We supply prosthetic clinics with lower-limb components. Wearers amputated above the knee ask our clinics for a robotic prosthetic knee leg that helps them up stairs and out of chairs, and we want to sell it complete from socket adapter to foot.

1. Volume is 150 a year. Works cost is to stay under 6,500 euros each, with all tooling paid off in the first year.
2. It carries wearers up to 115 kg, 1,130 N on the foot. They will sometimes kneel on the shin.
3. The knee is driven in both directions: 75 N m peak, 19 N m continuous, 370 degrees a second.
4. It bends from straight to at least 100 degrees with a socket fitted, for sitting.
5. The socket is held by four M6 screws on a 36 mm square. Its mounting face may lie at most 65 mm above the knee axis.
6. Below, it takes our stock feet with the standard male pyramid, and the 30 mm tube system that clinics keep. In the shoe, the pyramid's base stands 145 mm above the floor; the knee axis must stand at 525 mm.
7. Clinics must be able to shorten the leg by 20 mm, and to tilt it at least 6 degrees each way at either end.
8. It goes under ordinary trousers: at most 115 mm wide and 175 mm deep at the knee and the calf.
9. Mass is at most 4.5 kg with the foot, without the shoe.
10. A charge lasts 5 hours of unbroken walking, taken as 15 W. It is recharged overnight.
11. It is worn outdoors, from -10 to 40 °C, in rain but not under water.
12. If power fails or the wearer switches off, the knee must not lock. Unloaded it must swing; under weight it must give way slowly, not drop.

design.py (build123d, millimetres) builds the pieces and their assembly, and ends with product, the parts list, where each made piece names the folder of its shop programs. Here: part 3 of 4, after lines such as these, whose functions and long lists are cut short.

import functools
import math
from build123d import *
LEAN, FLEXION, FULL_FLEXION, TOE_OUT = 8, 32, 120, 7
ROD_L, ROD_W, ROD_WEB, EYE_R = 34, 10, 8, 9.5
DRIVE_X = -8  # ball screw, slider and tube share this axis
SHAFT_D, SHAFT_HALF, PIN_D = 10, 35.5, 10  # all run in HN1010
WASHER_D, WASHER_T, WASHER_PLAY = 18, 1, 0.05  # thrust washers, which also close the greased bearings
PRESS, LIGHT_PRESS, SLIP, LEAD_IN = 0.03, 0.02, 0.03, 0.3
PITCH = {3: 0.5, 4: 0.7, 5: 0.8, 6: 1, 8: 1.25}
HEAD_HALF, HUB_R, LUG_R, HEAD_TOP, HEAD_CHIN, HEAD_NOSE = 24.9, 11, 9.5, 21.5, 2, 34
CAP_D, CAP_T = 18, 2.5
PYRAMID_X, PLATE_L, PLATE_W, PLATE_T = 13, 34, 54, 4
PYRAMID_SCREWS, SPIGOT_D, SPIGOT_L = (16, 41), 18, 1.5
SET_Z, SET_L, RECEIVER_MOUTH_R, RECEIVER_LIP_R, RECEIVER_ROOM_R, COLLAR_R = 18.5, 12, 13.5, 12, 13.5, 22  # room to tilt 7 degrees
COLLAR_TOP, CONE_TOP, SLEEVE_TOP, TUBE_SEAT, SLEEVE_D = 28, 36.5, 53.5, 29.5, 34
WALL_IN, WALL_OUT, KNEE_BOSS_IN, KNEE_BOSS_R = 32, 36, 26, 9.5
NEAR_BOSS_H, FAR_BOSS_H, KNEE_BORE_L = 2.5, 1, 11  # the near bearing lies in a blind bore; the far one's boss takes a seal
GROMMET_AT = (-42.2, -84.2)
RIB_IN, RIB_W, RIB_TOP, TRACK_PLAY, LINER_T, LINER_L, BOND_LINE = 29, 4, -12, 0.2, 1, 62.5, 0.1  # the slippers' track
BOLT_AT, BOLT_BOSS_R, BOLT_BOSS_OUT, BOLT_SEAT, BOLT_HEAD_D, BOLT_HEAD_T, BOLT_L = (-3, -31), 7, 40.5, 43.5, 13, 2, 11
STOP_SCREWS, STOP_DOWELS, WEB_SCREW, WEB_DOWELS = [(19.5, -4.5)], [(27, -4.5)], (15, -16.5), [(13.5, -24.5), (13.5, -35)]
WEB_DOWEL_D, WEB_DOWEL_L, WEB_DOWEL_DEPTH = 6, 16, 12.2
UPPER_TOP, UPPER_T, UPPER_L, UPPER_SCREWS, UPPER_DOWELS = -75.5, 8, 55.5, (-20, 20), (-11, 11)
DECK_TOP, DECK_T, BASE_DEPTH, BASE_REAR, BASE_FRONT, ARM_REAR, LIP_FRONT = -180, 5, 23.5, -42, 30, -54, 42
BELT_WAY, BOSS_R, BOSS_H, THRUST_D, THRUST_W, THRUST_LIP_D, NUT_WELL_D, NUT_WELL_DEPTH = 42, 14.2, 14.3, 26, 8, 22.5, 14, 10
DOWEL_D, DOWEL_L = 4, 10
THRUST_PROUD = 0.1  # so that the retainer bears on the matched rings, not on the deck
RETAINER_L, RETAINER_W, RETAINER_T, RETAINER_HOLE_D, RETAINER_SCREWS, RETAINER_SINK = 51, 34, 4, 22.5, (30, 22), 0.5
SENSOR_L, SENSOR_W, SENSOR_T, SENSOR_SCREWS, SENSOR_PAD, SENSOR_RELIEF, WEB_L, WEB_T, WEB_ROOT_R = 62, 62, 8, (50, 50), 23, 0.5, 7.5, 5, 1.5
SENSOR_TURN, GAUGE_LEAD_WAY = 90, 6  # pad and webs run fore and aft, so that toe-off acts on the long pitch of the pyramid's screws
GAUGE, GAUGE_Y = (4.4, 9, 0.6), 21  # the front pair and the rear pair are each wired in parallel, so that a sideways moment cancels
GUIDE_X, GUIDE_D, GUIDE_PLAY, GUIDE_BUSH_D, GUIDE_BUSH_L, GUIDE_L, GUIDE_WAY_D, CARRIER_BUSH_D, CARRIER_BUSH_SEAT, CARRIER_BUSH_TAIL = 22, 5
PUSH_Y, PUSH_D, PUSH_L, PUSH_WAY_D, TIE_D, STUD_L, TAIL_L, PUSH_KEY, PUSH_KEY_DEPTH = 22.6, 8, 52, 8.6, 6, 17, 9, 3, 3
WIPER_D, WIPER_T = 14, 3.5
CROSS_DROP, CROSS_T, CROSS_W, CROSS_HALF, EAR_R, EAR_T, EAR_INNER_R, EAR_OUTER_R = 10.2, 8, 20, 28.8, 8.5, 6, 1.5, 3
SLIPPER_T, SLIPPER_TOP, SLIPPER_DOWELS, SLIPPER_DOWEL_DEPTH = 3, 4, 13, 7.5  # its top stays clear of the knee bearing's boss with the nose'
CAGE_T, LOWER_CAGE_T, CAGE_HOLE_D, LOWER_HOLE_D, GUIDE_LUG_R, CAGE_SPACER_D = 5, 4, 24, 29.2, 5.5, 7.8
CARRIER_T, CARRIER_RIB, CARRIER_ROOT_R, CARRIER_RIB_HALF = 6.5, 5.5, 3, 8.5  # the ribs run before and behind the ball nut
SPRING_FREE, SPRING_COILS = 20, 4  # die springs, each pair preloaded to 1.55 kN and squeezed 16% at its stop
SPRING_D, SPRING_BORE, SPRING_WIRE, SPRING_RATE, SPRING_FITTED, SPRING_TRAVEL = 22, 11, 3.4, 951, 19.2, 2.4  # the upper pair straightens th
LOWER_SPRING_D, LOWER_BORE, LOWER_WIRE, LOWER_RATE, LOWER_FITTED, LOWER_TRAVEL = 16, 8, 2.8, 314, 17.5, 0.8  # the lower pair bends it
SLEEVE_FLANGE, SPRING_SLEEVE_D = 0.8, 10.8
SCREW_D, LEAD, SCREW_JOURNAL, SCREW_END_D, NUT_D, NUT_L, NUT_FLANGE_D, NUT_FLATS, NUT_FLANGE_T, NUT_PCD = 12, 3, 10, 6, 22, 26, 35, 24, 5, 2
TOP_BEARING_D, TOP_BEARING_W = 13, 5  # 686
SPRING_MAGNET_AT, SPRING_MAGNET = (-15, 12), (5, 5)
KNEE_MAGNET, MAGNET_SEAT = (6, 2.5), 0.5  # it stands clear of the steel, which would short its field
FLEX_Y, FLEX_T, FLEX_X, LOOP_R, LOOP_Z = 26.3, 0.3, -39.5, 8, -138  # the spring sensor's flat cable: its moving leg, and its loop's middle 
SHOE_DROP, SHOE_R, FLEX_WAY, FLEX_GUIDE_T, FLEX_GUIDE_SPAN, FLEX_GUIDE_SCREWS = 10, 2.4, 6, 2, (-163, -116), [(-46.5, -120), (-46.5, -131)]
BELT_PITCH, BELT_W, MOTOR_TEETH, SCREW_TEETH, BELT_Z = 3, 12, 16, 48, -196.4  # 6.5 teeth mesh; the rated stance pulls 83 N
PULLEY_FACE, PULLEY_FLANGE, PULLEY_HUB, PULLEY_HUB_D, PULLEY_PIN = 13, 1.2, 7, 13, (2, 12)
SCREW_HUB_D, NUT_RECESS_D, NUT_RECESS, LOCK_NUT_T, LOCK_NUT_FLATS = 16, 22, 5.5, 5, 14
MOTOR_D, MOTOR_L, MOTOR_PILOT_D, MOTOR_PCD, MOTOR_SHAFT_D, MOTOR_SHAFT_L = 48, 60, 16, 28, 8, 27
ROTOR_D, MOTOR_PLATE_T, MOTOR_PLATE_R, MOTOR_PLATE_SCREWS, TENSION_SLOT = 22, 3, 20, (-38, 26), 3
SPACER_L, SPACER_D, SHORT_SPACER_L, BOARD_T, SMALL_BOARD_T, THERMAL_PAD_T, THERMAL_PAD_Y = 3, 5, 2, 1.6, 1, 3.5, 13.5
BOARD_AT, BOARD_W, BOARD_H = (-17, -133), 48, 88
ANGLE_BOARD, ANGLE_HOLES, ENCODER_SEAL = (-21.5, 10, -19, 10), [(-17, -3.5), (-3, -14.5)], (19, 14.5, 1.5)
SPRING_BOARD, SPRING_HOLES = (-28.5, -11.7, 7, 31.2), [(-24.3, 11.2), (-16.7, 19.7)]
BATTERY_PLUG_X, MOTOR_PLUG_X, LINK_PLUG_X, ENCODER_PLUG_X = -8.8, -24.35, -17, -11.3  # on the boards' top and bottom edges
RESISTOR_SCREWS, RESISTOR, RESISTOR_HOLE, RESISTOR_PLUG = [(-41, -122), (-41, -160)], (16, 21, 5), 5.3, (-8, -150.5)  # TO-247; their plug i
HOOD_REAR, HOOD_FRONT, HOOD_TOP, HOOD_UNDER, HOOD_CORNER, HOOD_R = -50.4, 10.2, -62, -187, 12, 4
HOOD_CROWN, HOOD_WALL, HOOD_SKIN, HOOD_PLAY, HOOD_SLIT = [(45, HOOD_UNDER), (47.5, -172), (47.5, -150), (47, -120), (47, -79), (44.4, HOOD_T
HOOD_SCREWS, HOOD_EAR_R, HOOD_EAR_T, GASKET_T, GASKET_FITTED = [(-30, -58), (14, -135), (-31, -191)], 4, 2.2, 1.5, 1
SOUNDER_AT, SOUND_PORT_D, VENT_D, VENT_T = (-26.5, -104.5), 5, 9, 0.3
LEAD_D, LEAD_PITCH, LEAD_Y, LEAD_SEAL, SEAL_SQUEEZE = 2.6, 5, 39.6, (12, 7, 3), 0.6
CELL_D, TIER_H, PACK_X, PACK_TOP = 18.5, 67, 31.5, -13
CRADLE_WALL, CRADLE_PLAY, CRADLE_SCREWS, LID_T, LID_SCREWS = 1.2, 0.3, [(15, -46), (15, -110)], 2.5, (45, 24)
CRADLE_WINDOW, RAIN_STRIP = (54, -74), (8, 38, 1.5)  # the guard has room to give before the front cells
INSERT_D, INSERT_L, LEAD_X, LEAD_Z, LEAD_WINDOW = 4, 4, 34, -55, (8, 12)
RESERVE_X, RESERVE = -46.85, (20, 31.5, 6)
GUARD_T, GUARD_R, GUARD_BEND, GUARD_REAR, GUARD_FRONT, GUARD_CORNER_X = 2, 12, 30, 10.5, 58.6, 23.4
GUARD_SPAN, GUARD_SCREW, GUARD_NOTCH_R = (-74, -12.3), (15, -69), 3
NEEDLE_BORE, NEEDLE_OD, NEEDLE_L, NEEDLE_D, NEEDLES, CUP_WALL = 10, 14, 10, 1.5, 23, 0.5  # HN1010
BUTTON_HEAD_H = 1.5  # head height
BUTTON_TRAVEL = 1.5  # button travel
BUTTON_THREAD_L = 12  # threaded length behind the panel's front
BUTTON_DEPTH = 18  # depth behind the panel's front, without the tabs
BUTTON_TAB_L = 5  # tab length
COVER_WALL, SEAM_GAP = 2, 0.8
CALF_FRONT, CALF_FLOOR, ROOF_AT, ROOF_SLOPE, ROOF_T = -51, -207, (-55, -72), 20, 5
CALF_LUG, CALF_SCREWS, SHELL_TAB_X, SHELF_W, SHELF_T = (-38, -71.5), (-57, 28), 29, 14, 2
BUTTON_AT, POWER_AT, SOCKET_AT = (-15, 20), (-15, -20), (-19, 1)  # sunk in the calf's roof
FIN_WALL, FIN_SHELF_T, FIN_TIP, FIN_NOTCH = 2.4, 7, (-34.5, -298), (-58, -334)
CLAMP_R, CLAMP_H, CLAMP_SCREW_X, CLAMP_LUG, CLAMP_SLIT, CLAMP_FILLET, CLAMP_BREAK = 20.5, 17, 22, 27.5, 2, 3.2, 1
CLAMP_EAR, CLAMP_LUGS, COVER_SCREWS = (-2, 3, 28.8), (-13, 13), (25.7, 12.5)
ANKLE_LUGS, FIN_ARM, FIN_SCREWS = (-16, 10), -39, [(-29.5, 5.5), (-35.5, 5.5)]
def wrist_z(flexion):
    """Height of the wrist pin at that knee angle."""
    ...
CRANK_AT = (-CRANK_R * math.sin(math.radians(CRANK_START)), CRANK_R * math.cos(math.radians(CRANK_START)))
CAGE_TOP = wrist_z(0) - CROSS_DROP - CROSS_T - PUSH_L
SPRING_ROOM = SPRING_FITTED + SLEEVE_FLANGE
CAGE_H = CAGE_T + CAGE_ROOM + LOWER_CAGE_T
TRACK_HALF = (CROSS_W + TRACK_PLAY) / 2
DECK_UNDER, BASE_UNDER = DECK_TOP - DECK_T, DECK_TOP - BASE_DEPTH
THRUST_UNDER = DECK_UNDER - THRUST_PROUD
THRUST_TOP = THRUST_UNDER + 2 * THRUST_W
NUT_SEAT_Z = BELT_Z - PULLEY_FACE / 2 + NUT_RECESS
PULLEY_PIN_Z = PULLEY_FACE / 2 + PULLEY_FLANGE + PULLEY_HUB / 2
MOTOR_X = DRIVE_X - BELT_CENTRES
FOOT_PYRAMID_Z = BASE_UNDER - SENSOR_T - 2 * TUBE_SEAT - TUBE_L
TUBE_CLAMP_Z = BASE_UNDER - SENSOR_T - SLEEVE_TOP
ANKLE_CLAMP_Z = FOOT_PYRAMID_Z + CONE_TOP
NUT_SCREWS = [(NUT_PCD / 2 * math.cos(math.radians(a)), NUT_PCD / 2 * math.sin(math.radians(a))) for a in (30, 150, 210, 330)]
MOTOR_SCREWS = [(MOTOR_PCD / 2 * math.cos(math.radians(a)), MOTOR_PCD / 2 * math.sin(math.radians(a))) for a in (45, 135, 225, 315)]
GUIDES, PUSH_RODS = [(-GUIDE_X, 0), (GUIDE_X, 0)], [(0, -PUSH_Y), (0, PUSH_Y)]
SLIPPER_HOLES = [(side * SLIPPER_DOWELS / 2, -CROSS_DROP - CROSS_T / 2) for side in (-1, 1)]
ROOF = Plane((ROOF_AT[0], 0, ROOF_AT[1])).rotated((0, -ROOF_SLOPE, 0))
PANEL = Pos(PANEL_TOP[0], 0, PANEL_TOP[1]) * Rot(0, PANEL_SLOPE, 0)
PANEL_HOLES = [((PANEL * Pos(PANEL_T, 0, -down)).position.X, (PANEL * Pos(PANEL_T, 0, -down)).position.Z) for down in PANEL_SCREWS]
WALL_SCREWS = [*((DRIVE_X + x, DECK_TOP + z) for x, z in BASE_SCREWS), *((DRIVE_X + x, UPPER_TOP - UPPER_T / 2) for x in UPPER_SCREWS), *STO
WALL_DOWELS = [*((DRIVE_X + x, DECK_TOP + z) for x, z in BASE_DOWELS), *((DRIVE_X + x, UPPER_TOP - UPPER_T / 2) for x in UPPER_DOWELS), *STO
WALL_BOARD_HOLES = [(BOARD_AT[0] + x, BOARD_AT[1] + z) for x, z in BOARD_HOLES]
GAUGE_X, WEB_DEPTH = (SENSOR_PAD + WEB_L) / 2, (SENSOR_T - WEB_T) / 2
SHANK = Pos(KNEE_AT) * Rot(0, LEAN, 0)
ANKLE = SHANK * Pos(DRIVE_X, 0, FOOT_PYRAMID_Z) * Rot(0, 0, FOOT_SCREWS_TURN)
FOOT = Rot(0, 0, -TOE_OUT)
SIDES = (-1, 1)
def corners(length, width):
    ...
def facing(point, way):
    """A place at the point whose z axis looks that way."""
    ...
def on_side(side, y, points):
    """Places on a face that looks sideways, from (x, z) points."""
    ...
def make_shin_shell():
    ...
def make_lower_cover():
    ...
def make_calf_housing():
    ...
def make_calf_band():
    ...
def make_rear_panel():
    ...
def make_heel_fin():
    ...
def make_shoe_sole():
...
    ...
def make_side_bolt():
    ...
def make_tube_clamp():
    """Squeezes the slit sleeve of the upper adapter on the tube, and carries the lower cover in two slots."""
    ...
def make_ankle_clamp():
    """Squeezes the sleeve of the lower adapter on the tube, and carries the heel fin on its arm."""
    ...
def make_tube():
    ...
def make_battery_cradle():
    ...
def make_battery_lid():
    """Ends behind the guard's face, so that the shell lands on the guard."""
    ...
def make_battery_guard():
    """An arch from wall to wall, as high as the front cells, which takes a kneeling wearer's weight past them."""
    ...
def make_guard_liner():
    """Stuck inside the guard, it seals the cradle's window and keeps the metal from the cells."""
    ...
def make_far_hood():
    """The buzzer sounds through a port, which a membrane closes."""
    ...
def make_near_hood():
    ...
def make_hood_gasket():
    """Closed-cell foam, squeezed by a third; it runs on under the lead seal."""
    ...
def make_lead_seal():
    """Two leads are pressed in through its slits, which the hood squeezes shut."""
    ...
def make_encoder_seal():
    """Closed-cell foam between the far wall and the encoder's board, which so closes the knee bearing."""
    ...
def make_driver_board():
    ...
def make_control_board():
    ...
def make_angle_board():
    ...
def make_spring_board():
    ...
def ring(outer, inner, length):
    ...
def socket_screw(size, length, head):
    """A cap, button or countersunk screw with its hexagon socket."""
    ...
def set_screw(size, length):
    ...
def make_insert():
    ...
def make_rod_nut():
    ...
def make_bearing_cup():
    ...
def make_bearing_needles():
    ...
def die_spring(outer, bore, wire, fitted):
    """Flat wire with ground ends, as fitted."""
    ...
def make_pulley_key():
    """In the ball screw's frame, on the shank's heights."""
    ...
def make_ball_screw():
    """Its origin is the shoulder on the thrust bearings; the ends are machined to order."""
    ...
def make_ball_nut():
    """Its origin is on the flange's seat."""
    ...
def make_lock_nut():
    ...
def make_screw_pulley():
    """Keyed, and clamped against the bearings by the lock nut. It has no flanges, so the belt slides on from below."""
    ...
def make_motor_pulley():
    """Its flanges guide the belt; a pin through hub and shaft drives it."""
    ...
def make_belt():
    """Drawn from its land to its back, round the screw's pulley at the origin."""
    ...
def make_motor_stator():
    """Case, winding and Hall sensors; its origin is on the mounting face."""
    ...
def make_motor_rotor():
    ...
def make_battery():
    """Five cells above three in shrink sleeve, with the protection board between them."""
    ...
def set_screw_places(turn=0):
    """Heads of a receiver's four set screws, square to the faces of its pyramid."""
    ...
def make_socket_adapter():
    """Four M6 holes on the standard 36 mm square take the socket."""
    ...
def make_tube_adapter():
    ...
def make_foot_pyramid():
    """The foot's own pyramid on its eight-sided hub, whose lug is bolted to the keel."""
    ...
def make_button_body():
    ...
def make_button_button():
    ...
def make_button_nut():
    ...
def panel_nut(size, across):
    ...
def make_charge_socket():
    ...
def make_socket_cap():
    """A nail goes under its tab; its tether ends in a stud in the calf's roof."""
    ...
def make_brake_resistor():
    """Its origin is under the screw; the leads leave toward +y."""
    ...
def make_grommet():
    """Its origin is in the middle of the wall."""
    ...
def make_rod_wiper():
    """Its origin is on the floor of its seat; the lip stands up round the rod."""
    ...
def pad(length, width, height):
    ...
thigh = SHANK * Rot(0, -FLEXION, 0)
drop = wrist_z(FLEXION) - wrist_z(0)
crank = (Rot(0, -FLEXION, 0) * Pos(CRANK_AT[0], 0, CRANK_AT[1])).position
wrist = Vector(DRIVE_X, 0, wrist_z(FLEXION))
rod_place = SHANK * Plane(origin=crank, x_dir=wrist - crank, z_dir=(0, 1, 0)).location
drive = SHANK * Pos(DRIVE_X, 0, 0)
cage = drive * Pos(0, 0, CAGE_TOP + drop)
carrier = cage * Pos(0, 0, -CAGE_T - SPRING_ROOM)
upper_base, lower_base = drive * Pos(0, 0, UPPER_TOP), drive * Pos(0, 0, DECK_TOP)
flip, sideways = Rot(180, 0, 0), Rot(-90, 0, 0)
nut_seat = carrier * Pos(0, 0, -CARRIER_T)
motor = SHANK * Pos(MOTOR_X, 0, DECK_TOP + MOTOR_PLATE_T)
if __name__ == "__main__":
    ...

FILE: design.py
    screw_pulley, motor_pulley = drive * Pos(0, 0, BELT_Z) * Rot(0, 0, 180), SHANK * Pos(MOTOR_X, 0, BELT_Z)
    top_pyramid = thigh * Pos(PYRAMID_X, 0, HEAD_TOP)
    bottom_pyramid = drive * Pos(0, 0, BASE_UNDER - SENSOR_T) * flip
    load_sensor = drive * Pos(0, 0, BASE_UNDER) * Rot(0, 0, SENSOR_TURN)
    sensor_pad = load_sensor * Pos(0, 0, -SENSOR_T) * flip
    tube_clamp, ankle_clamp = drive * Pos(0, 0, TUBE_CLAMP_Z), drive * Pos(0, 0, ANKLE_CLAMP_Z)
    board_y = WALL_OUT + SPACER_L
    driver_board = SHANK * Pos(BOARD_AT[0], -board_y, BOARD_AT[1]) * Rot(90, 0, 0)
    control_board = SHANK * Pos(BOARD_AT[0], board_y, BOARD_AT[1]) * Rot(0, 0, 180) * Rot(90, 0, 0)
    angle_board = SHANK * Pos(0, WALL_OUT + SHORT_SPACER_L, 0) * Rot(0, 0, 180) * Rot(90, 0, 0)
    button, power, socket = [SHANK * ROOF.location * Pos(x, y, COVER_WALL - ROOF_T) for x, y in (BUTTON_AT, POWER_AT, SOCKET_AT)]
    resistor_seats = [SHANK * Pos(x, -WALL_IN, z) * Rot(0, 0, 180) * Rot(90, 0, 0) for x, z in RESISTOR_SCREWS]
    shoe = carrier * Pos(0, 0, CARRIER_RIB)

    def both(y, points):
        return [SHANK * place for side in SIDES for place in on_side(side, y, points)]

    def grid(base, points, z=0.0, turn=Location()):
        return [base * Pos(x, y, z) * turn for x, y in points]

    pyramid, adapter, sleeve, cage_spacer, carrier_bush = make_pyramid(), make_tube_adapter(), make_spring_sleeve(), make_cage_spacer(), make_carrier_bush()
    spring, lower_spring = die_spring(SPRING_D, SPRING_BORE, SPRING_WIRE, SPRING_FITTED), die_spring(LOWER_SPRING_D, LOWER_BORE, LOWER_WIRE, LOWER_FITTED)
    push_rod, guide, cap, bolt, bumper, nut = make_push_rod(), make_guide_shaft(), make_pin_cap(), make_side_bolt(), make_bumper(), make_rod_nut()
    button_m3, sunk_m3, sunk_m4, grub = socket_screw(3, 8, "button"), socket_screw(3, 8, "sunk"), socket_screw(4, 12, "sunk"), set_screw(8, SET_L)
    spacer, insert, dowel, short_m3 = ring(SPACER_D, 3.2, SPACER_L), make_insert(), ring(DOWEL_D, 0, DOWEL_L), socket_screw(3, 6, "button")
    slipper, liner, grommet, cup, needles = make_slipper(), make_track_liner(), make_grommet(), make_bearing_cup(), make_bearing_needles()
    knee_seats = both(KNEE_BOSS_IN, [(0, 0)])
    eye_seats = grid(rod_place, [(0, 0), (ROD_L, 0)], -NEEDLE_L / 2)
    washer_seats = both(HEAD_HALF + WASHER_PLAY, [(0, 0)]) + [place for pin in (crank, wrist) for place in both(ROD_W / 2 + WASHER_PLAY, [(pin.X, pin.Z)])]
    liner_seats = [SHANK * Pos(DRIVE_X + flank * TRACK_HALF, side * (RIB_IN + WALL_IN) / 2, RIB_TOP - LINER_L / 2) * Rot(0, flank * 90, 0) for side in SIDES for flank in SIDES]
    thrust_seats = [drive * Pos(0, 0, THRUST_UNDER + k * THRUST_W) for k in range(2)]
    top_seat = upper_base * Pos(0, 0, -UPPER_T)
    cover_screws = [tube_clamp * facing((CLAMP_EAR[0], side * COVER_SCREWS[0], COVER_SCREWS[1]), (-1, 0, 0)) for side in SIDES]
    lid_screws = [(LID_SCREWS[0], side * LID_SCREWS[1]) for side in SIDES]

    assembly = Compound(children=[
        thigh * make_knee_head(),  # Knee head-1
        top_pyramid * pyramid,  # Pyramid-1
        sensor_pad * pyramid,  # Pyramid-2
        top_pyramid * make_socket_adapter(),  # Socket adapter-1
        thigh * sideways * make_knee_shaft(),  # Knee shaft-1
        thigh * sideways * Pos(0, 0, SHAFT_HALF - MAGNET_SEAT) * ring(KNEE_MAGNET[0], 0, KNEE_MAGNET[1]),  # Knee magnet-1
        rod_place * make_crank_pin(),  # Crank pin-1
        *[thigh * place * cap for side in SIDES for place in on_side(side, HEAD_HALF, [CRANK_AT])],  # Pin cap
        rod_place * Pos(0, 0, ROD_W / 2) * make_connecting_rod(),  # Connecting rod-1
        *[place * cup for place in eye_seats],  # Rod bearing cup
        *[place * needles for place in eye_seats],  # Rod bearing needles
        SHANK * Pos(wrist) * make_crosshead(),  # Crosshead-1
        SHANK * Pos(wrist) * sideways * make_wrist_pin(),  # Wrist pin-1
        *[SHANK * Pos(wrist) * Rot(0, 0, turn) * Pos(0, CROSS_HALF, 0) * Rot(90, 0, 0) * slipper for turn in (180, 0)],  # Slipper
        *[place * push_rod for place in grid(cage, PUSH_RODS)],  # Push rod
        *[place * nut for place in grid(cage, PUSH_RODS, PUSH_L + CROSS_T) + grid(cage, PUSH_RODS, -CAGE_H, flip)],  # Rod nut
        cage * Pos(0, 0, -CAGE_T) * Rot(0, 180, 0) * make_cage_plate(),  # Cage plate-1
        cage * Pos(0, 0, -CAGE_H) * Rot(0, 180, 0) * make_lower_cage_plate(),  # Lower cage plate-1
        *[place * cage_spacer for place in grid(cage, PUSH_RODS, LOWER_CAGE_T - CAGE_H)],  # Cage spacer
        cage * Pos(*SPRING_MAGNET_AT, 2 - CAGE_T - SPRING_MAGNET[1]) * ring(SPRING_MAGNET[0], 0, SPRING_MAGNET[1]),  # Spring magnet-1
        carrier * make_nut_carrier(),  # Nut carrier-1
        *[place * sleeve for place in grid(carrier, PUSH_RODS)],  # Spring sleeve
        *[place * spring for place in grid(carrier, PUSH_RODS, SLEEVE_FLANGE)],  # Series spring
        *[place * lower_spring for place in grid(nut_seat, PUSH_RODS, -LOWER_FITTED)],  # Lower series spring
        *[place * ring(GUIDE_BUSH_D + PRESS, GUIDE_D + SLIP, GUIDE_BUSH_L) for place in grid(cage, GUIDES, -CAGE_T)],  # Guide bush
        *[place * carrier_bush for place in grid(nut_seat, GUIDES)],  # Carrier bush
        nut_seat * make_ball_nut(),  # Ball nut-1
        drive * Pos(0, 0, THRUST_TOP) * Rot(0, 0, 180) * make_ball_screw(),  # Ball screw-1
        *[place * ring(THRUST_D, THRUST_D - 5.5, THRUST_W) for place in thrust_seats],  # Thrust bearing outer ring
        *[place * ring(THRUST_D - 5.6, SCREW_JOURNAL, THRUST_W) for place in thrust_seats],  # Thrust bearing inner ring
        drive * Pos(0, 0, NUT_SEAT_Z - LOCK_NUT_T) * make_lock_nut(),  # Lock nut-1
        top_seat * ring(TOP_BEARING_D, 8.3, TOP_BEARING_W),  # Top bearing outer ring-1
        top_seat * ring(8.2, SCREW_END_D, TOP_BEARING_W),  # Top bearing inner ring-1
        screw_pulley * make_screw_pulley(),  # Screw pulley-1
        motor_pulley * make_motor_pulley(),  # Motor pulley-1
        drive * Rot(0, 0, 180) * make_pulley_key(),  # Pulley key-1
        motor_pulley * facing((-PULLEY_PIN[1] / 2, 0, PULLEY_PIN_Z), (1, 0, 0)) * ring(PULLEY_PIN[0] + PRESS, 1.2, PULLEY_PIN[1]),  # Pulley pin-1
        drive * Pos(0, 0, BELT_Z) * make_belt(),  # Timing belt-1
        motor * make_motor_stator(),  # Motor stator-1
        motor * make_motor_rotor(),  # Motor rotor-1
        motor * Pos(0, 0, -MOTOR_PLATE_T) * flip * make_motor_plate(),  # Motor plate-1
        upper_base * make_upper_base(),  # Upper base-1
        lower_base * make_lower_base(),  # Lower base-1
        lower_base * Pos(0, 0, -DECK_T - THRUST_PROUD - RETAINER_T) * flip * make_bearing_retainer(),  # Bearing retainer-1
        *[place * guide for place in grid(lower_base, GUIDES, -DECK_T)],  # Guide shaft
        *[place * make_rod_wiper() for place in grid(upper_base, PUSH_RODS, -WIPER_T)],  # Rod wiper
        SHANK * make_near_wall(),  # Near wall-1
        SHANK * make_far_wall(),  # Far wall-1
        *[place * cup for place in knee_seats],  # Knee bearing cup
        *[place * needles for place in knee_seats],  # Knee bearing needles
        *[place * ring(WASHER_D, SHAFT_D + 0.2, WASHER_T) for place in washer_seats],  # Thrust washer
        *[place * liner for place in liner_seats],  # Track liner
        *[place * dowel for place in both(WALL_IN - 7, WALL_DOWELS) + both(CROSS_HALF - SLIPPER_DOWEL_DEPTH, [(wrist.X + x, wrist.Z + z) for x, z in SLIPPER_HOLES])],  # Dowel
        *[place * ring(WEB_DOWEL_D, 0, WEB_DOWEL_L) for place in both(WALL_IN - WEB_DOWEL_DEPTH, WEB_DOWELS)],  # Stop dowel
        *[SHANK * Pos(GROMMET_AT[0], side * (WALL_IN + WALL_OUT) / 2, GROMMET_AT[1]) * sideways * grommet for side in SIDES],  # Grommet
        SHANK * make_stop_bar(),  # Stop bar-1
        *[SHANK * place * bumper for place in bumper_places()],  # Bumper
        load_sensor * make_load_sensor(),  # Load sensor-1
        *[place * pad(*GAUGE) for place in grid(load_sensor, corners(2 * GAUGE_X, 2 * GAUGE_Y), -WEB_DEPTH)],  # Strain gauge
        bottom_pyramid * adapter,  # Upper tube adapter-1
        ANKLE * adapter,  # Lower tube adapter-1
        drive * Pos(0, 0, FOOT_PYRAMID_Z + TUBE_SEAT) * make_tube(),  # Tube-1
        tube_clamp * make_tube_clamp(),  # Tube clamp-1
        ankle_clamp * make_ankle_clamp(),  # Ankle clamp-1
        FOOT * make_foot_pyramid(),  # Foot pyramid-1
        FOOT * make_foot_keel(),  # Foot keel-1
        FOOT * make_foot_shell(),  # Foot shell-1
        FOOT * make_shoe_sole(),  # Shoe sole-1
        FOOT * make_shoe_upper(),  # Shoe upper-1
        SHANK * make_battery(),  # Battery-1
        SHANK * make_battery_cradle(),  # Battery cradle-1
        SHANK * make_battery_lid(),  # Battery lid-1
        SHANK * make_battery_guard(),  # Battery guard-1
        SHANK * make_guard_liner(),  # Guard liner-1
        SHANK * Pos(PACK_X + 6, 0, PACK_TOP - 0.5) * pad(20, 30, 1.5),  # Battery pad-1
        driver_board * make_driver_board(),  # Driver board-1
        control_board * make_control_board(),  # Control board-1
        angle_board * make_angle_board(),  # Knee encoder board-1
        shoe * Pos(0, 0, SPACER_L) * make_spring_board(),  # Spring sensor board-1
        shoe * make_flex_shoe(),  # Flex shoe-1
        SHANK * make_flex_guide(),  # Flex guide-1
        SHANK * make_near_hood(),  # Near hood-1
        SHANK * make_far_hood(),  # Far hood-1
        SHANK * facing((SOUNDER_AT[0], HOOD_CROWN[-2][0] - HOOD_SKIN, SOUNDER_AT[1]), (0, -1, 0)) * ring(VENT_D, 0, VENT_T),  # Sound vent-1
        *[SHANK * Pos(0, y, 0) * Rot(90, 0, 0) * make_hood_gasket() for y in (-WALL_OUT, WALL_OUT + GASKET_T)],  # Hood gasket
        *[SHANK * Pos(BATTERY_PLUG_X, 0, HOOD_TOP - (HOOD_WALL + LEAD_SEAL[2]) / 2) * Rot(0, 0, turn) * Pos(0, WALL_OUT, 0) * make_lead_seal() for turn in (180, 0)],  # Lead seal
        SHANK * Pos(0, WALL_OUT + FAR_BOSS_H, 0) * sideways * make_encoder_seal(),  # Encoder seal-1
        *[upper_base * Pos(end * UPPER_L / 2, 0, -UPPER_T / 2) * Rot(0, end * 90, 0) * pad(*RAIN_STRIP) for end in (1, -1)],  # Rain strip
        SHANK * Pos(RESERVE_X, 0, UPPER_TOP - RESERVE[2]) * pad(*RESERVE),  # Reserve cell-1
        driver_board * Pos(0, THERMAL_PAD_Y, -SPACER_L) * pad(30, 14, THERMAL_PAD_T),  # Thermal pad-1
        *[place * make_brake_resistor() for place in resistor_seats],  # Brake resistor
        *[place * spacer for place in both(WALL_OUT, WALL_BOARD_HOLES)],  # Spacer
        *[place * ring(SPACER_D, 3.2, SHORT_SPACER_L) for place in both(WALL_OUT, ANGLE_HOLES)[2:]],  # Encoder spacer
        button * make_button_body(),  # Stop button body-1
        button * make_button_button(),  # Stop button plunger-1
        button * make_button_nut(),  # Stop button nut-1
        power * make_button_body(),  # Power button body-1
        power * make_button_button(),  # Power button plunger-1
        power * make_button_nut(),  # Power button nut-1
        socket * make_charge_socket(),  # Charging socket-1
        socket * Pos(0, 0, 1.5) * make_socket_cap(),  # Charging socket cap-1
        socket * Pos(0, 0, -COVER_WALL) * panel_nut(8, 10),  # Charging socket nut-1
        SHANK * make_shin_shell(),  # Shin shell-1
        SHANK * make_lower_cover(),  # Lower cover-1
        SHANK * make_calf_housing(),  # Calf housing-1
        SHANK * make_calf_band(),  # Calf band-1
        SHANK * PANEL * make_rear_panel(),  # Rear panel-1
        SHANK * make_heel_fin(),  # Heel fin-1
        *[place * bolt for place in both(BOLT_SEAT, [BOLT_AT])],  # Side bolt
        *[base * place * grub for base in (top_pyramid, bottom_pyramid, ANKLE) for place in set_screw_places()],  # Adapter set screw
        *[place * socket_screw(5, 12, "sunk") for place in grid(top_pyramid, corners(*PYRAMID_SCREWS), PLATE_T)],  # Head screw
        *[place * socket_screw(5, 10, "sunk") for place in grid(sensor_pad, corners(*PYRAMID_SCREWS), PLATE_T)],  # Pyramid screw
        *[place * socket_screw(5, 16, "sunk") for place in grid(bottom_pyramid, corners(*SENSOR_SCREWS))],  # Sensor screw
        *[place * sunk_m4 for place in both(WALL_OUT, WALL_SCREWS)],  # Wall screw
        *[place * socket_screw(4, 8, "sunk") for place in grid(lower_base, corners(*RETAINER_SCREWS), -DECK_T - THRUST_PROUD - RETAINER_T + RETAINER_SINK, flip)],  # Retainer screw
        *[place * socket_screw(3, 10, "button") for place in grid(nut_seat, NUT_SCREWS, -NUT_FLANGE_T, flip)],  # Ball nut screw
        *[place * sunk_m3 for place in grid(motor, MOTOR_SCREWS, -MOTOR_PLATE_T, flip)],  # Motor screw
        *[place * socket_screw(4, 10, "cap") for place in grid(lower_base, [(MOTOR_PLATE_SCREWS[0], side * MOTOR_PLATE_SCREWS[1]) for side in SIDES], MOTOR_PLATE_T)],  # Tension screw
        *[thigh * place * button_m3 for side in SIDES for place in on_side(side, HEAD_HALF + CAP_T - 1, [CRANK_AT])],  # Cap screw
        *[place * button_m3 for place in both(board_y + BOARD_T, WALL_BOARD_HOLES) + grid(shoe, SPRING_HOLES, SPACER_L + SMALL_BOARD_T)],  # Board screw
        *[place * short_m3 for place in both(WALL_OUT + SHORT_SPACER_L + SMALL_BOARD_T, ANGLE_HOLES)[2:]],  # Encoder screw
        *[place * short_m3 for place in both(WALL_OUT + GUARD_T, [GUARD_SCREW])],  # Guard screw
        *[place * socket_screw(4, 14, "button") for place in both(WALL_OUT + GUARD_T, [WEB_SCREW])],  # Web screw
        *[place * short_m3 for place in both(WALL_OUT + HOOD_EAR_T, HOOD_SCREWS)],  # Hood screw
        *[SHANK * facing((x, WALL_IN - FLEX_GUIDE_T, z), (0, -1, 0)) * short_m3 for x, z in FLEX_GUIDE_SCREWS],  # Flex guide screw
        *[place * Pos(0, 0, RESISTOR[2]) * button_m3 for place in resistor_seats],  # Resistor screw
        *[place * sunk_m3 for place in both(WALL_OUT, PANEL_HOLES) + both(WALL_OUT, CRADLE_SCREWS) + both(WALL_OUT, [CALF_LUG])],  # Panel screw
        *[place * button_m3 for place in grid(SHANK, lid_screws, PACK_TOP + 1 + LID_T) + cover_screws],  # Cover screw
        SHANK * Pos(SHELL_TAB_X, 0, DECK_UNDER - SHELF_T) * flip * socket_screw(3, 6, "button"),  # Shell screw-1
        *[place * socket_screw(3, 12, "button") for place in grid(ankle_clamp, FIN_SCREWS, -FIN_SHELF_T, flip)],  # Fin screw
        *[place * socket_screw(3, 16, "button") for place in grid(SHANK, [(CALF_SCREWS[0], side * CALF_SCREWS[1]) for side in SIDES], DECK_UNDER - 11, flip)],  # Calf screw
        tube_clamp * facing((CLAMP_SCREW_X, CLAMP_LUGS[0], CLAMP_H / 2), (0, -1, 0)) * socket_screw(5, 25, "cap"),  # Tube clamp screw-1
        ankle_clamp * facing((-CLAMP_SCREW_X, ANKLE_LUGS[0], CLAMP_H / 2), (0, -1, 0)) * socket_screw(5, 25, "cap"),  # Ankle clamp screw-1
        *[place * insert for place in both(WALL_IN, PANEL_HOLES) + both(WALL_IN, CRADLE_SCREWS) + grid(SHANK, lid_screws, PACK_TOP + 1)
          + [place * Pos(0, 0, CLAMP_EAR[0] - CLAMP_EAR[1]) for place in cover_screws] + both(WALL_IN, [CALF_LUG])],  # Insert
    ])

    def at(x, y, z, frame=SHANK):
        return [round(v, 3) for v in (frame * Pos(x, y, z)).position]

    def way(x, y, z, frame=SHANK):
        return [round(v, 5) for v in ((frame * Pos(x, y, z)).position - frame.position).normalized()]

    def copies(name, *numbers):
        return [f"{name}-{n}" for n in numbers]

    def run(name, first, last):
        return copies(name, *range(first, last + 1))

    def put(names, direction=None, travel=30):
        step = {"put": [names] if isinstance(names, str) else names}
        return {**step, "from": direction, "travel": travel} if direction else step

    def group(name, *steps):
        return {"group": name, "steps": list(steps)}

    def made(folder, material, finish, **more):
        return {"folder": folder, "material": material, "finish": finish, **more}

    def bought(name, material, finish, grams, **more):
        return {"bought": name, "material": material, "finish": finish, "grams": grams, **more}

    def thread(male, d, start, end, pitch=None):
        return {"male": male, "d": d, "pitch": pitch or PITCH[d], "from": list(start), "to": list(end)}

    def cable(d, finish, *points):
        """Each point is a body, a place and a direction in the shank's frame."""
        return {"d": d, "finish": finish, "through": [[body, at(*p), way(*direction)] for body, p, direction in points]}

    def cores(d, finishes, shift, *points):
        """Wires that run side by side, each the shift apart from the last; a point may end in a shift of its own."""
        return [cable(d, finish, *((body, Vector(p) + Vector(*own or [shift]) * (k - (len(finishes) - 1) / 2), direction) for body, p, direction, *own in points)) for k, finish in enumerate(finishes)]

    def in_grommet(side, x, z):
        return "shank", (GROMMET_AT[0] + x, side * (WALL_IN + WALL_OUT) / 2, GROMMET_AT[1] + z), (0, side, 0)

    def to_socket(x, y, z, *shift):
        """Down a lane behind the control board, and into its socket at that height."""
        return [("shank", (x, y, board_top - 7), (0, 0, -1)), *[("shank", (x, y, z + 9), (0, 0, -1))] * (z + 9 < board_top - 7), ("shank", (board_rear, lead_y, z), (1, 0, 0), *shift)]

    up, down, fore, aft, near, far = way(0, 0, 1), way(0, 0, -1), way(1, 0, 0), way(-1, 0, 0), [0, -1, 0], [0, 1, 0]
    thigh_up = way(0, 0, 1, thigh)
    alloy, steel, silver = "aluminium 7075-T6", "bearing steel", "#c8cdd4 paint"
    black_alloy, black_nylon = "#17171c anodised aluminium", "#15151c plastic"
    set_threads = [thread(False, 8, at(0, 0, 4.5 - SET_L, place), at(0, 0, 0, place)) for place in set_screw_places()]
    screw_unit = "ball screw and nut 12 x 3, thread 85 long, 5 kN, static 9 kN, with wipers, ends machined"
    thrust_unit = "angular contact ball bearing 7000A, 10 x 26 x 8, sealed, for pairing"
    needle_unit = "drawn cup needle bearing HN1010, full complement, 10 x 14 x 10, static 11 kN, greased"
    motor_unit = "brushless motor 48 x 60, 250 W, 28.8 V, 7800 rpm, 0.14 ohm, 0.33 N m rated, 1.05 N m peak, Hall sensors for 3 to 5 V and encoder"
    adapter_unit = "prosthetic 30 mm tube adapter with pyramid receiver and slit sleeve, 125 kg"
    foot_unit, shoe_unit = "passive carbon foot 24 cm with pyramid, shell and sock", "the wearer's laced ankle shoe, 285 long"
    button_unit = "panel push button 12 mm, latching, flush, IP67, 2 A"
    power_unit = "panel push button 12 mm, latching, flush, IP67, 2 A, with 3 V ring lamp"
    socket_unit = "DC barrel socket, panel 3.5 x 1.35, M8, 36 V 2 A"
    carrier_z = CAGE_TOP + drop - CAGE_T - SPRING_ROOM
    spring_ends = [(f"{name}-{k + 1}", side * PUSH_Y, carrier_z + z0, carrier_z + z1) for k, side in enumerate(SIDES)
                   for name, z0, z1 in (("Series spring", SLEEVE_FLANGE, SPRING_ROOM), ("Lower series spring", -CARRIER_T, -CARRIER_T - LOWER_FITTED))]
    lead_y = board_y + BOARD_T + 2.3
    board_rear, board_top, board_bottom = BOARD_AT[0] - BOARD_W / 2, BOARD_AT[1] + BOARD_H / 2, BOARD_AT[1] - BOARD_H / 2
    motor_top, sensor_z, loop_z, gauge_z = DECK_TOP + MOTOR_PLATE_T + MOTOR_L, carrier_z + CARRIER_RIB + SPACER_L + SMALL_BOARD_T + 0.7, LOOP_Z + drop / 2, BASE_UNDER - WEB_DEPTH + 0.7
    red_black = ["red rubber", "black rubber"]

    link_way = [((LINK_PLUG_X, lead_y, board_bottom), (0, 0, -1)), ((LINK_PLUG_X + 7, 40.5, board_bottom - 6), (1, 0.3, 0)), ((HOOD_FRONT - 1, 37.2, -181.5), (1, 0, 0.2)), ((19, 30, -175), (0.6, 1, 0.6)), ((23, 16, -171), (0, 1, 0))]
    gauge_link = [((GAUGE_Y + GAUGE[1] / 2, GAUGE_X), (1, 0)), ((SENSOR_W / 2 - 2, GAUGE_X), (1, 0)), ((SENSOR_W / 2 + 2, GAUGE_X - 4), (0, 1))]
    gauge_lead = [((GAUGE_Y - GAUGE[1] / 2, GAUGE_X), (-1, 0)), ((GAUGE_LEAD_WAY, GAUGE_X), (-1, 0)), ((0.7, GAUGE_X + 5), (0, 1)), ((0.7, WALL_IN), (0, 1))]
    button_end, power_end, socket_end = [(ROOF.location * Pos(*p, COVER_WALL - ROOF_T - depth)).position
                                         for p, depth in ((BUTTON_AT, BUTTON_DEPTH + BUTTON_TAB_L), (POWER_AT, BUTTON_DEPTH + BUTTON_TAB_L), (SOCKET_AT, 12))]
    upper_end, lower_end = [Vector(x, RESISTOR[2] / 2 - WALL_IN, z + RESISTOR[1] - RESISTOR_HOLE) for x, z in RESISTOR_SCREWS]
    encoder_x, charge_x = (BATTERY_PLUG_X + side * LEAD_PITCH / 2 for side in SIDES)

    product = {
        "name": "Powered prosthetic knee",
        "yearly": 150,
        "pieces": {
            "Knee head": made("knee_head", alloy, "#55565c anodised aluminium"),
            "Pyramid": made("pyramid", "alloy steel 42CrMo4", "nickel"),
            "Knee shaft": made("knee_shaft", "case-hardening steel 16MnCr5", "chrome"),
            "Crank pin": made("crank_pin", "case-hardening steel 16MnCr5", "chrome"),
            "Wrist pin": made("wrist_pin", "case-hardening steel 16MnCr5", "chrome"),
            "Pin cap": made("pin_cap", "aluminium 6061-T6", "aluminium"),
            "Connecting rod": made("connecting_rod", "alloy steel 42CrMo4", "nickel"),
            "Crosshead": made("crosshead", alloy, "aluminium"),
            "Slipper": made("slipper", "phosphor bronze", "bronze"),
            "Push rod": made("push_rod", "stainless steel 303", "stainless steel", threads=[thread(True, 6, (0, 0, PUSH_L + 4), (0, 0, PUSH_L + STUD_L)), thread(True, 6, (0, 0, -CAGE_H - TAIL_L), (0, 0, 2 - CAGE_H))]),
            "Track liner": made("track_liner", "stainless spring steel 301", "stainless steel"),
            "Cage plate": made("cage_plate", alloy, "aluminium"),
            "Lower cage plate": made("lower_cage_plate", "alloy steel 42CrMo4", "nickel"),
            "Cage spacer": made("cage_spacer", "stainless steel 303", "stainless steel"),
            "Carrier bush": made("carrier_bush", "phosphor bronze", "bronze"),
            "Nut carrier": made("nut_carrier", alloy, "aluminium"),
            "Spring sleeve": made("spring_sleeve", "phosphor bronze", "bronze"),
            "Guide shaft": made("guide_shaft", "hardened shaft steel", "chrome"),
            "Upper base": made("upper_base", alloy, black_alloy),
            "Lower base": made("lower_base", alloy, black_alloy),
            "Bearing retainer": made("bearing_retainer", alloy, "aluminium"),
            "Motor plate": made("motor_plate", alloy, "aluminium"),
            "Near wall": made("near_wall", alloy, black_alloy, threads=[thread(False, 5, (BOLT_AT[0], -WALL_IN, BOLT_AT[1]), (BOLT_AT[0], -BOLT_BOSS_OUT, BOLT_AT[1]))]),
            "Far wall": made("far_wall", alloy, black_alloy, threads=[thread(False, 5, (BOLT_AT[0], WALL_IN, BOLT_AT[1]), (BOLT_AT[0], BOLT_BOSS_OUT, BOLT_AT[1]))]),
            "Stop bar": made("stop_bar", alloy, black_alloy),
            "Bumper": made("bumper", "rubber NBR", "black rubber"),
            "Load sensor": made("load_sensor", alloy, black_alloy),
            "Tube": made("tube", alloy, "aluminium"),
            "Tube clamp": made("tube_clamp", "aluminium 6061-T6", "aluminium"),
            "Ankle clamp": made("ankle_clamp", "aluminium 6061-T6", black_alloy),
            "Side bolt": made("side_bolt", "brass C360", "brass", threads=[thread(True, 5, (0, 0, -BOLT_L), (0, 0, -1.3))]),
            "Shin shell": made("shin_shell", "PA12", silver, inside=black_nylon),
            "Lower cover": made("lower_cover", "PA12", silver, inside=black_nylon),
            "Heel fin": made("heel_fin", "PA12", silver, inside=black_nylon),
            "Calf band": made("calf_band", "PA12", silver),
            "Calf housing": made("calf_housing", "PA12", black_nylon),
            "Rear panel": made("rear_panel", "PA12", black_nylon),
            "Battery cradle": made("battery_cradle", "PA12", black_nylon),
            "Battery lid": made("battery_lid", "PA12", black_nylon),
            "Battery guard": made("battery_guard", alloy, "aluminium"),
            "Near hood": made("near_hood", "PA12", black_nylon),
            "Far hood": made("far_hood", "PA12", black_nylon),
            "Hood gasket": made("hood_gasket", "foam", "black rubber"),
            "Lead seal": made("lead_seal", "rubber EPDM", "black rubber"),
            "Encoder seal": made("encoder_seal", "foam", "black rubber"),
            "Flex shoe": made("flex_shoe", "PA12", black_nylon),
            "Flex guide": made("flex_guide", "PA12", black_nylon),
            "Driver board": made("driver_board", "FR4", "green"),
            "Control board": made("control_board", "FR4", "green"),
            "Knee encoder board": made("angle_board", "FR4", "green"),
            "Spring sensor board": made("spring_board", "FR4", "green"),
            "Motor stator": bought(motor_unit, "steel", "blackened steel", 395, threads=[thread(False, 3, (x, y, 0), (x, y, 7)) for x, y in MOTOR_SCREWS]),
            "Motor rotor": bought(motor_unit, "steel", "bright steel", 125),
            "Ball screw": bought(screw_unit, steel, "bright steel", 92, threads=[thread(True, 10, (0, 0, NUT_SEAT_Z - LOCK_NUT_T - 0.5 - THRUST_TOP), (0, 0, NUT_SEAT_Z + 1.5 - THRUST_TOP), 1)]),
            "Ball nut": bought(screw_unit, steel, "grey steel", 64),
            "Lock nut": bought("bearing lock nut M10x1, 14 across flats", "steel", "blackened steel", 3.6, threads=[thread(False, 10, (0, 0, 0), (0, 0, LOCK_NUT_T), 1)]),
            "Screw pulley": bought("timing pulley GT3 3 mm, 48 teeth, 12 mm belt, no flanges, bore 10 with keyway", "aluminium 6061", "aluminium", 46),
            "Motor pulley": bought("timing pulley GT3 3 mm, 16 teeth, 12 mm belt, bore 8, hub drilled for a pin", "aluminium 6061", "aluminium", 6),
            "Pulley key": bought("parallel key DIN 6885 A 3 x 3 x 8", "steel", "bright steel", 0.5),
            "Pulley pin": bought("spring pin ISO 8752 2 x 12", "spring steel", "blackened steel", 0.2),
            "Timing belt": bought("timing belt GT3, 3 mm pitch, 12 wide, endless, 207 long, 69 teeth", "rubber", "black rubber", 6, flexible=True),
            "Series spring": bought(f"die spring, extra heavy load, {SPRING_D} x {SPRING_BORE}, free length {SPRING_FREE}, {SPRING_RATE} N/mm", "spring steel", "#6b4226 paint", 33),
            "Lower series spring": bought(f"die spring, extra heavy load, {LOWER_SPRING_D} x {LOWER_BORE}, free length {SPRING_FREE}, {LOWER_RATE} N/mm", "spring steel", "#6b4226 paint", 15),
            "Thrust bearing outer ring": bought(thrust_unit, steel, "bright steel", 11),
            "Thrust bearing inner ring": bought(thrust_unit, steel, "bright steel", 8),
            "Top bearing outer ring": {"bought": "BEARING 686"},
            "Top bearing inner ring": {"bought": "BEARING 686"},
            "Knee bearing cup": bought(needle_unit, steel, "bright steel", 2.1),
            "Knee bearing needles": bought(needle_unit, steel, "bright steel", 2.5),
            "Rod bearing cup": bought(needle_unit, steel, "bright steel", 2.1),
            "Rod bearing needles": bought(needle_unit, steel, "bright steel", 2.5),
            "Thrust washer": bought("polymer thrust washer 10 x 18 x 1", "acetal (POM)", "#d8d2a8 plastic", 0.3),
            "Guide bush": bought("wrapped composite bush 5 x 7 x 5", "steel with bronze and PTFE lining", "bronze", 0.7),
            "Rod wiper": bought("rod wiper 8 x 14 x 3.5, NBR lip in a steel case", "rubber", "black rubber", 0.9),
            "Dowel": {"bought": "ISO2338 4x10"},
            "Stop dowel": bought("hardened dowel pin 6 m6 x 16, steel, ISO 8734", "steel", "bright steel", 3.55),
            "Knee magnet": bought("magnet 6 x 2.5, magnetised across", "neodymium", "nickel", 0.5),
            "Spring magnet": {"bought": "MAGNET 5x5"},
            "Strain gauge": bought("foil strain gauge half bridge 1000 ohm, two grids in line 3 apart, sealed, with leads", "polyimide", "#c8802a plastic", 0.1),
            "Battery": bought("lithium-ion battery pack 8S1P 18650, 28.8 V, 3 Ah, 86 Wh, 20 A, with protection board and thermistor, charged to 32.8 V, in a waterproof sleeve with its leads sealed in", "lithium cells", "#1f4fa8 plastic", 410),
            "Reserve cell": bought("lithium-polymer cell 602030, 3.7 V, 300 mAh, with protection board and thermistor", "lithium cells", "#c4c6ca plastic", 7.7),
            "Battery pad": bought("self-adhesive foam pad 20 x 30 x 1.5", "foam", "black rubber", 0.1),
            "Rain strip": bought("self-adhesive closed-cell foam strip 8 x 38 x 1.5", "foam", "black rubber", 0.08),
            "Guard liner": bought("self-adhesive closed-cell foam pad 44 x 62 x 0.8", "foam", "black rubber", 0.35),
            "Sound vent": bought("self-adhesive acoustic vent membrane 9 x 0.3, IP67", "fabric", "black plastic", 0.01),
            "Thermal pad": bought("self-adhesive thermal pad 30 x 14 x 3.5", "silicone", "#8fa0b5 rubber", 3.5),
            "Brake resistor": bought("thick-film power resistor TO-247, 12 ohm, 140 W on a heat sink, insulated", "ceramic", "black plastic", 6),
            "Spacer": bought("aluminium spacer 3.2 x 5 x 3", "aluminium", "aluminium", 0.1),
            "Encoder spacer": bought("aluminium spacer 3.2 x 5 x 2", "aluminium", "aluminium", 0.06),
            "Grommet": bought("oval rubber grommet for a 14 x 9 slot, 4 mm panel", "rubber", "black rubber", 0.33, flexible=True),
            "Stop button body": bought(button_unit, "stainless steel 304", "blackened steel", 5.0, threads=[thread(True, 12, (0, 0, 0), (0, 0, -BUTTON_THREAD_L), 0.75)]),
            "Stop button plunger": bought(button_unit, "stainless steel 304", "blackened steel", 0.8),
            "Stop button nut": bought(button_unit, "nickel brass", "nickel", 1.1, threads=[thread(False, 12, (0, 0, -2), (0, 0, -5), 0.75)]),
            "Power button body": bought(power_unit, "stainless steel 304", "blackened steel", 5.0, threads=[thread(True, 12, (0, 0, 0), (0, 0, -BUTTON_THREAD_L), 0.75)]),
            "Power button plunger": bought(power_unit, "stainless steel 304", "blackened steel", 0.8),
            "Power button nut": bought(power_unit, "nickel brass", "nickel", 1.1, threads=[thread(False, 12, (0, 0, -2), (0, 0, -5), 0.75)]),
            "Charging socket": bought(socket_unit, "PA6", "black plastic", 1, threads=[thread(True, 8, (0, 0, 0), (0, 0, -10), 0.75)]),
            "Charging socket cap": bought("silicone dust plug for a 3.5 mm DC socket", "silicone", "black rubber", 0.15),
            "Charging socket nut": bought("panel nut M8x0.75", "brass", "nickel", 0.6, threads=[thread(False, 8, (0, 0, 0), (0, 0, -2), 0.75)]),
            "Socket adapter": bought("prosthetic four-hole socket adapter with pyramid receiver, 125 kg", "titanium", "#77756f titanium", 75, threads=set_threads),
            "Upper tube adapter": bought(adapter_unit + ", black", "aluminium 7075", black_alloy, 72, threads=set_threads),
            "Lower tube adapter": bought(adapter_unit, "aluminium 7075", "aluminium", 72, threads=set_threads),
            "Foot pyramid": bought(foot_unit, "titanium", "chrome", 85),
            "Foot keel": bought(foot_unit, "carbon fibre laminate", "#202024 plastic", 210),
            "Foot shell": bought(foot_unit, "polyurethane", "#0e0d14 plastic", 210),
            "Shoe sole": bought(shoe_unit, "rubber", "#191a2a rubber", 250, prop=True),
            "Shoe upper": bought(shoe_unit, "leather", "#1c1c38 leather", 150, prop=True),
            "Rod nut": {"bought": "ISO7040 M6"},
            "Insert": {"bought": "INSERT M3x4"},
            "Adapter set screw": {"bought": "ISO4026 M8x12", "finish": "blackened steel"},
            "Head screw": {"bought": "ISO10642 M5x12"},
            "Pyramid screw": {"bought": "ISO10642 M5x10", "finish": "blackened steel"},
            "Sensor screw": {"bought": "ISO10642 M5x16", "finish": "blackened steel"},
            "Wall screw": {"bought": "ISO10642 M4x12", "finish": "blackened steel"},
            "Retainer screw": {"bought": "ISO10642 M4x8"},
            "Ball nut screw": {"bought": "ISO7380 M3x10"},
            "Motor screw": {"bought": "ISO10642 M3x8"},
            "Panel screw": {"bought": "ISO10642 M3x8", "finish": "blackened steel"},
            "Tension screw": {"bought": "ISO4762 M4x10"},
            "Cap screw": {"bought": "ISO7380 M3x8", "finish": "stainless steel"},
            "Board screw": {"bought": "ISO7380 M3x8"},
            "Encoder screw": {"bought": "ISO7380 M3x6"},
            "Guard screw": {"bought": "ISO7380 M3x6"},
            "Web screw": {"bought": "ISO7380 M4x14"},
            "Hood screw": {"bought": "ISO7380 M3x6", "finish": "blackened steel"},
            "Flex guide screw": {"bought": "ISO7380 M3x6"},
            "Resistor screw": {"bought": "ISO7380 M3x8"},
            "Shell screw": {"bought": "ISO7380 M3x6", "finish": "blackened steel"},
            "Fin screw": {"bought": "ISO7380 M3x12", "finish": "blackened steel"},
            "Cover screw": {"bought": "ISO7380 M3x8", "finish": "blackened steel"},
            "Calf screw": {"bought": "ISO7380 M3x16", "finish": "stainless steel"},
            "Tube clamp screw": {"bought": "ISO4762 M5x25"},
            "Ankle clamp screw": {"bought": "ISO4762 M5x25", "finish": "stainless steel"},
        },
        "bodies": {
            "thigh": ["Knee head-1", "Pyramid-1", "Socket adapter-1", "Knee shaft-1", "Knee magnet-1", "Crank pin-1", *run("Pin cap", 1, 2), *run("Cap screw", 1, 2), *run("Head screw", 1, 4),
                      *run("Adapter set screw", 1, 4), *run("Knee bearing needles", 1, 2), "Rod bearing needles-1", *run("Thrust washer", 1, 4)],
            "rod": ["Connecting rod-1", *run("Rod bearing cup", 1, 2)],
            "cage": ["Crosshead-1", *run("Slipper", 1, 2), *run("Dowel", 11, 14), "Wrist pin-1", "Rod bearing needles-2", *run("Thrust washer", 5, 6), *run("Push rod", 1, 2), *run("Rod nut", 1, 4),
                     "Cage plate-1", "Lower cage plate-1", *run("Cage spacer", 1, 2), "Spring magnet-1", *run("Guide bush", 1, 2)],
            "carrier": ["Nut carrier-1", "Ball nut-1", *run("Ball nut screw", 1, 4), *run("Carrier bush", 1, 2), *run("Spring sleeve", 1, 2), *run("Series spring", 1, 2), *run("Lower series spring", 1, 2), "Spring sensor board-1",
                        "Flex shoe-1", *run("Board screw", 9, 10)],
            "screw": ["Ball screw-1", *run("Thrust bearing inner ring", 1, 2), "Top bearing inner ring-1", "Lock nut-1", "Screw pulley-1", "Pulley key-1"],
            "plunger": ["Stop button plunger-1"],
            "power plunger": ["Power button plunger-1"],
            "rotor": ["Motor rotor-1", "Motor pulley-1", "Pulley pin-1"],
            "shank": ["Lower base-1", "Upper base-1", "Near wall-1", "Far wall-1", "Stop bar-1", "Bearing retainer-1", "Motor plate-1", "Motor stator-1", "Timing belt-1", "Load sensor-1", "Pyramid-2", "Tube-1",
                      "Tube clamp-1", "Ankle clamp-1", "Tube clamp screw-1", "Ankle clamp screw-1", "Foot pyramid-1", "Foot keel-1", "Foot shell-1", "Shoe sole-1", "Shoe upper-1", "Battery-1", "Battery pad-1", "Battery cradle-1", "Battery lid-1",
                      "Driver board-1", "Control board-1", "Knee encoder board-1", "Thermal pad-1", "Stop button body-1", "Stop button nut-1", "Charging socket-1", "Charging socket nut-1",
                      "Power button body-1", "Power button nut-1", "Charging socket cap-1", "Battery guard-1", "Near hood-1", "Far hood-1", "Encoder seal-1", "Guard liner-1", "Sound vent-1", "Reserve cell-1", "Flex guide-1",
                      "Shin shell-1", "Lower cover-1", "Calf housing-1", "Calf band-1", "Rear panel-1", "Heel fin-1", "Top bearing outer ring-1", *run("Adapter set screw", 5, 12),
                      *(name for piece, count in {"Thrust bearing outer ring": 2, "Guide shaft": 2, "Rod wiper": 2, "Knee bearing cup": 2, "Dowel": 10, "Bumper": 4, "Track liner": 4, "Guard screw": 2, "Strain gauge": 4, "Upper tube adapter": 1, "Lower tube adapter": 1, "Spacer": 8,
                                                  "Encoder spacer": 2, "Grommet": 2, "Side bolt": 2, "Pyramid screw": 4, "Sensor screw": 4, "Wall screw": 12, "Retainer screw": 4, "Motor screw": 4, "Tension screw": 2, "Board screw": 8,
                                                  "Stop dowel": 4, "Rain strip": 2, "Web screw": 2, "Hood gasket": 2, "Lead seal": 2, "Hood screw": 6, "Flex guide screw": 2, "Brake resistor": 2, "Resistor screw": 2,
                                                  "Encoder screw": 2, "Panel screw": 10, "Cover screw": 4, "Shell screw": 1, "Fin screw": 2, "Calf screw": 2, "Insert": 14}.items() for name in run(piece, 1, count))],
        },
        "joins": [
            ["Knee shaft-1", "Knee head-1", "press"], ["Knee magnet-1", "Knee shaft-1", "glue"], ["Wrist pin-1", "Crosshead-1", "press"], ["Spring magnet-1", "Cage plate-1", "glue"],
            ["Knee bearing cup-1", "Near wall-1", "press"], ["Knee bearing cup-2", "Far wall-1", "press"], ["Top bearing inner ring-1", "Ball screw-1", "press"],
            ["Pulley pin-1", "Motor rotor-1", "press"], ["Charging socket cap-1", "Charging socket-1", "press"],
            *([bearing, "Connecting rod-1", "press"] for bearing in run("Rod bearing cup", 1, 2)),
            *([bush, "Cage plate-1", "press"] for bush in run("Guide bush", 1, 2)),
            *([bush, "Nut carrier-1", "press"] for bush in run("Carrier bush", 1, 2)),
            *([f"Track liner-{k + 1}", host, "glue"] for k, host in enumerate(2 * ["Near wall-1"] + 2 * ["Far wall-1"])),
            *([wiper, "Upper base-1", "press"] for wiper in run("Rod wiper", 1, 2)),
            *([shaft, "Lower base-1", "press"] for shaft in run("Guide shaft", 1, 2)),
            *([f"Dowel-{k + 1}", host, "press"] for k, host in enumerate(2 * (2 * ["Lower base-1"] + 2 * ["Upper base-1"] + ["Stop bar-1"]) + 4 * ["Crosshead-1"])),
            *([f"Dowel-{k + 11}", f"Slipper-{k // 2 + 1}", "glue"] for k in range(4)),
            *([pin, "Stop bar-1", "press"] for pin in run("Stop dowel", 1, 4)),
            ["Grommet-1", "Near wall-1", "snap"], ["Grommet-2", "Far wall-1", "snap"],
            *([f"Insert-{k + 1}", host, "press"] for k, host in enumerate(4 * ["Rear panel-1"] + 6 * ["Battery cradle-1"] + 2 * ["Lower cover-1"])),
            *([pad_copy, "Stop bar-1", "glue"] for pad_copy in run("Bumper", 1, 4)),
            *([gauge_copy, "Load sensor-1", "glue"] for gauge_copy in run("Strain gauge", 1, 4)),
            ["Calf band-1", "Calf housing-1", "glue"], ["Battery pad-1", "Battery lid-1", "glue"], ["Thermal pad-1", "Near wall-1", "glue"],
            ["Hood gasket-1", "Near wall-1", "glue"], ["Hood gasket-2", "Far wall-1", "glue"], ["Lead seal-1", "Hood gasket-1", "glue"], ["Lead seal-2", "Hood gasket-2", "glue"],
            ["Encoder seal-1", "Far wall-1", "glue"], ["Reserve cell-1", "Calf housing-1", "glue"], ["Guard liner-1", "Battery guard-1", "glue"], ["Sound vent-1", "Far hood-1", "glue"],
            *([strip, "Upper base-1", "glue"] for strip in run("Rain strip", 1, 2)),
            ["Tube clamp-1", "Upper tube adapter-1", "clamp"], ["Ankle clamp-1", "Lower tube adapter-1", "clamp"], ["Upper tube adapter-1", "Tube-1", "clamp"], ["Lower tube adapter-1", "Tube-1", "clamp"],
        ],
        "joints": [
            {"name": "knee", "type": "hinge", "on": "thigh", "moves": "shank", "at": at(0, 0, 0), "axis": far, "range": [-FLEXION, FULL_FLEXION - FLEXION], "lifted": True, "after": {"spring travel": 0}},
            {"name": "crank pin", "type": "hinge", "on": "thigh", "moves": "rod", "at": at(*crank), "axis": far},
            {"name": "nut travel", "type": "slide", "on": "shank", "moves": "carrier", "at": at(DRIVE_X, 0, CAGE_TOP), "axis": up, "range": [round(wrist_z(FULL_FLEXION) - wrist.Z, 2), round(-drop, 2)]},
            {"name": "spring travel", "type": "slide", "on": "carrier", "moves": "cage", "at": at(DRIVE_X, 0, CAGE_TOP), "axis": up, "range": [-SPRING_TRAVEL, LOWER_TRAVEL]},
            {"name": "screw", "type": "hinge", "on": "shank", "moves": "screw", "at": at(DRIVE_X, 0, DECK_TOP), "axis": up},
            {"name": "motor", "type": "hinge", "on": "shank", "moves": "rotor", "at": at(MOTOR_X, 0, DECK_TOP), "axis": up},
            {"name": "stop button", "type": "slide", "on": "shank", "moves": "plunger", "at": at(0, 0, BUTTON_HEAD_H, button), "axis": way(0, 0, -1, button), "range": [0, BUTTON_TRAVEL]},
            {"name": "power button", "type": "slide", "on": "shank", "moves": "power plunger", "at": at(0, 0, BUTTON_HEAD_H, power), "axis": way(0, 0, -1, power), "range": [0, BUTTON_TRAVEL]},
        ],
        "loops": [{"between": ["rod", "cage"], "at": at(*wrist), "axis": far}],
        "couples": [
            {"follows": "screw", "drive": "nut travel", "ratio": -360 / LEAD, "between": ["Ball screw-1", "Ball nut-1"], "unit": True},
            {"follows": "motor", "drive": "screw", "between": ["Motor pulley-1", "Screw pulley-1"], "belt": "Timing belt-1"},
        ],
        "stops": [
            {"joint": "knee", "at": -FLEXION, "between": ["Knee head-1", "Bumper-1"]},
            {"joint": "knee", "at": FULL_FLEXION - FLEXION, "between": ["Knee head-1", "Bumper-3"]},
            {"joint": "spring travel", "at": -SPRING_TRAVEL, "between": ["Cage plate-1", "Spring sleeve-1"]},
            {"joint": "spring travel", "at": LOWER_TRAVEL, "between": ["Lower cage plate-1", "Nut carrier-1"]},
        ],
        "springs": [{"copy": name, "from": ["carrier", at(DRIVE_X, y, z0)], "to": ["cage", at(DRIVE_X, y, z1)]} for name, y, z0, z1 in spring_ends],
        # The crank varies the ratio: 67 with the leg straight, 92 at 18 degrees, 166 near 73, 84 at 115, and 126 on average, where the speed holds.
        # At 85% the motor's peak gives 60, 82, 148 and 75 N m at those angles, which the controller limits to 75; the rated torque is the straight leg's.
        "drives": [{"joint": "knee", "by": ["Motor stator-1", "Motor rotor-1"], "rated": 19, "peak": 75, "speed": 370, "brake": False}],
        # The peak is 5.6 kN at the nut, the rated wearer's stance 4.7. The springs give 2530 N/mm, up to 6.1 kN when straightening and 2 kN when bending.
        # Rails. 28.8 V, 15 A peak: battery, by its lead and a fuse to the driver board's three half bridges, and by the phase lead to the motor (30 A peak).
        # 12 V, 0.1 A: converter on the driver board, for the gate drivers. 5 V, 0.2 A: driver board, by the flat link to the control board, where it also charges the reserve cell.
        # 3.3 V, 0.1 A: control board, from 5 V or the reserve cell, for its processors, radio and inertial sensor and, each by its own lead, the knee encoder, the spring sensor
        # and the strain gauges; the motor's Hall sensors hang on the same two sources.
        # Safe state: three damping MOSFETs short the windings unless ENABLE or FREE is high. After a flat pack, a blown fuse, a reset or either button, a second processor
        # reads gauges and Hall sensors and raises FREE while the leg is unloaded or straightening: the knee swings, and under weight it yields (24 degrees a second
        # at 34 N m and 18 degrees). The reserve cell keeps that up, and the dampers' gates charged, for some ten hours; after that the turning motor shorts itself.
        # The stop button's lead ends on the control board, where it gates ENABLE and the pulse lines low. The power button's lead ends there too and shuts the 12 V down;
        # its ring lamp and the board's buzzer warn of a low pack or a fault. Above 33.3 V the driver board switches both brake resistors across the bus (185 W), by their own lead.
        # The charging lead comes sealed out of the pack's sleeve and is plugged together behind the charging socket. The one moving lead is a flat cable 3.5 wide in a rolling loop.
        # Plugs, lacing and the silicone in the cradle's windows aren't drawn
        "cables": [
            *cores(LEAD_D, red_black, (LEAD_PITCH, 0, 0), ("shank", (LEAD_X, -27, LEAD_Z), (0, -1, 0), (0, 0, -3)), ("shank", (LEAD_X - 3, -33.5, LEAD_Z), (-1, -1, 0), (0, 0, -3)),
                   ("shank", (17, -39.3, LEAD_Z), (-1, -0.1, 0), (0, 0, -3)), ("shank", (1, -LEAD_Y, -51.5), (-1, 0, 0), (0, 0, -4)), ("shank", (BATTERY_PLUG_X, -LEAD_Y, HOOD_TOP + 0.5), (0, 0, -1)),
                   ("shank", (BATTERY_PLUG_X, -LEAD_Y, HOOD_TOP - 3), (0, 0, -1)), ("shank", (BATTERY_PLUG_X, -lead_y, board_top - 7), (0, 0, -1))),
            *cores(2.4, ["yellow rubber", "blue rubber", "green rubber"], (2.4, 0, 0), ("shank", (MOTOR_X + 14, -14, motor_top), (0, 0, 1)), ("shank", (-43, -19, -95), (0.1, -0.3, 1)), in_grommet(-1, 0, -0.5),
                   ("shank", (-41, -41.8, -77.5), (0.1, 0, 1)), ("shank", (-32.7, -42, -69.5), (1, 0, 0), (0, 0, -2.4)), ("shank", (MOTOR_PLUG_X, -42.6, -78), (0, 0, -1), (-2.6, 0, 0)),
                   ("shank", (MOTOR_PLUG_X, -lead_y, board_top - 5), (0, 0, -1), (-3.5, 0, 0))),
            cable(1, "grey plastic", *(("shank", (x, side * y, z), (-side * dx, dy, -side * dz)) for side in SIDES for (x, y, z), (dx, dy, dz) in link_way[::-side])),
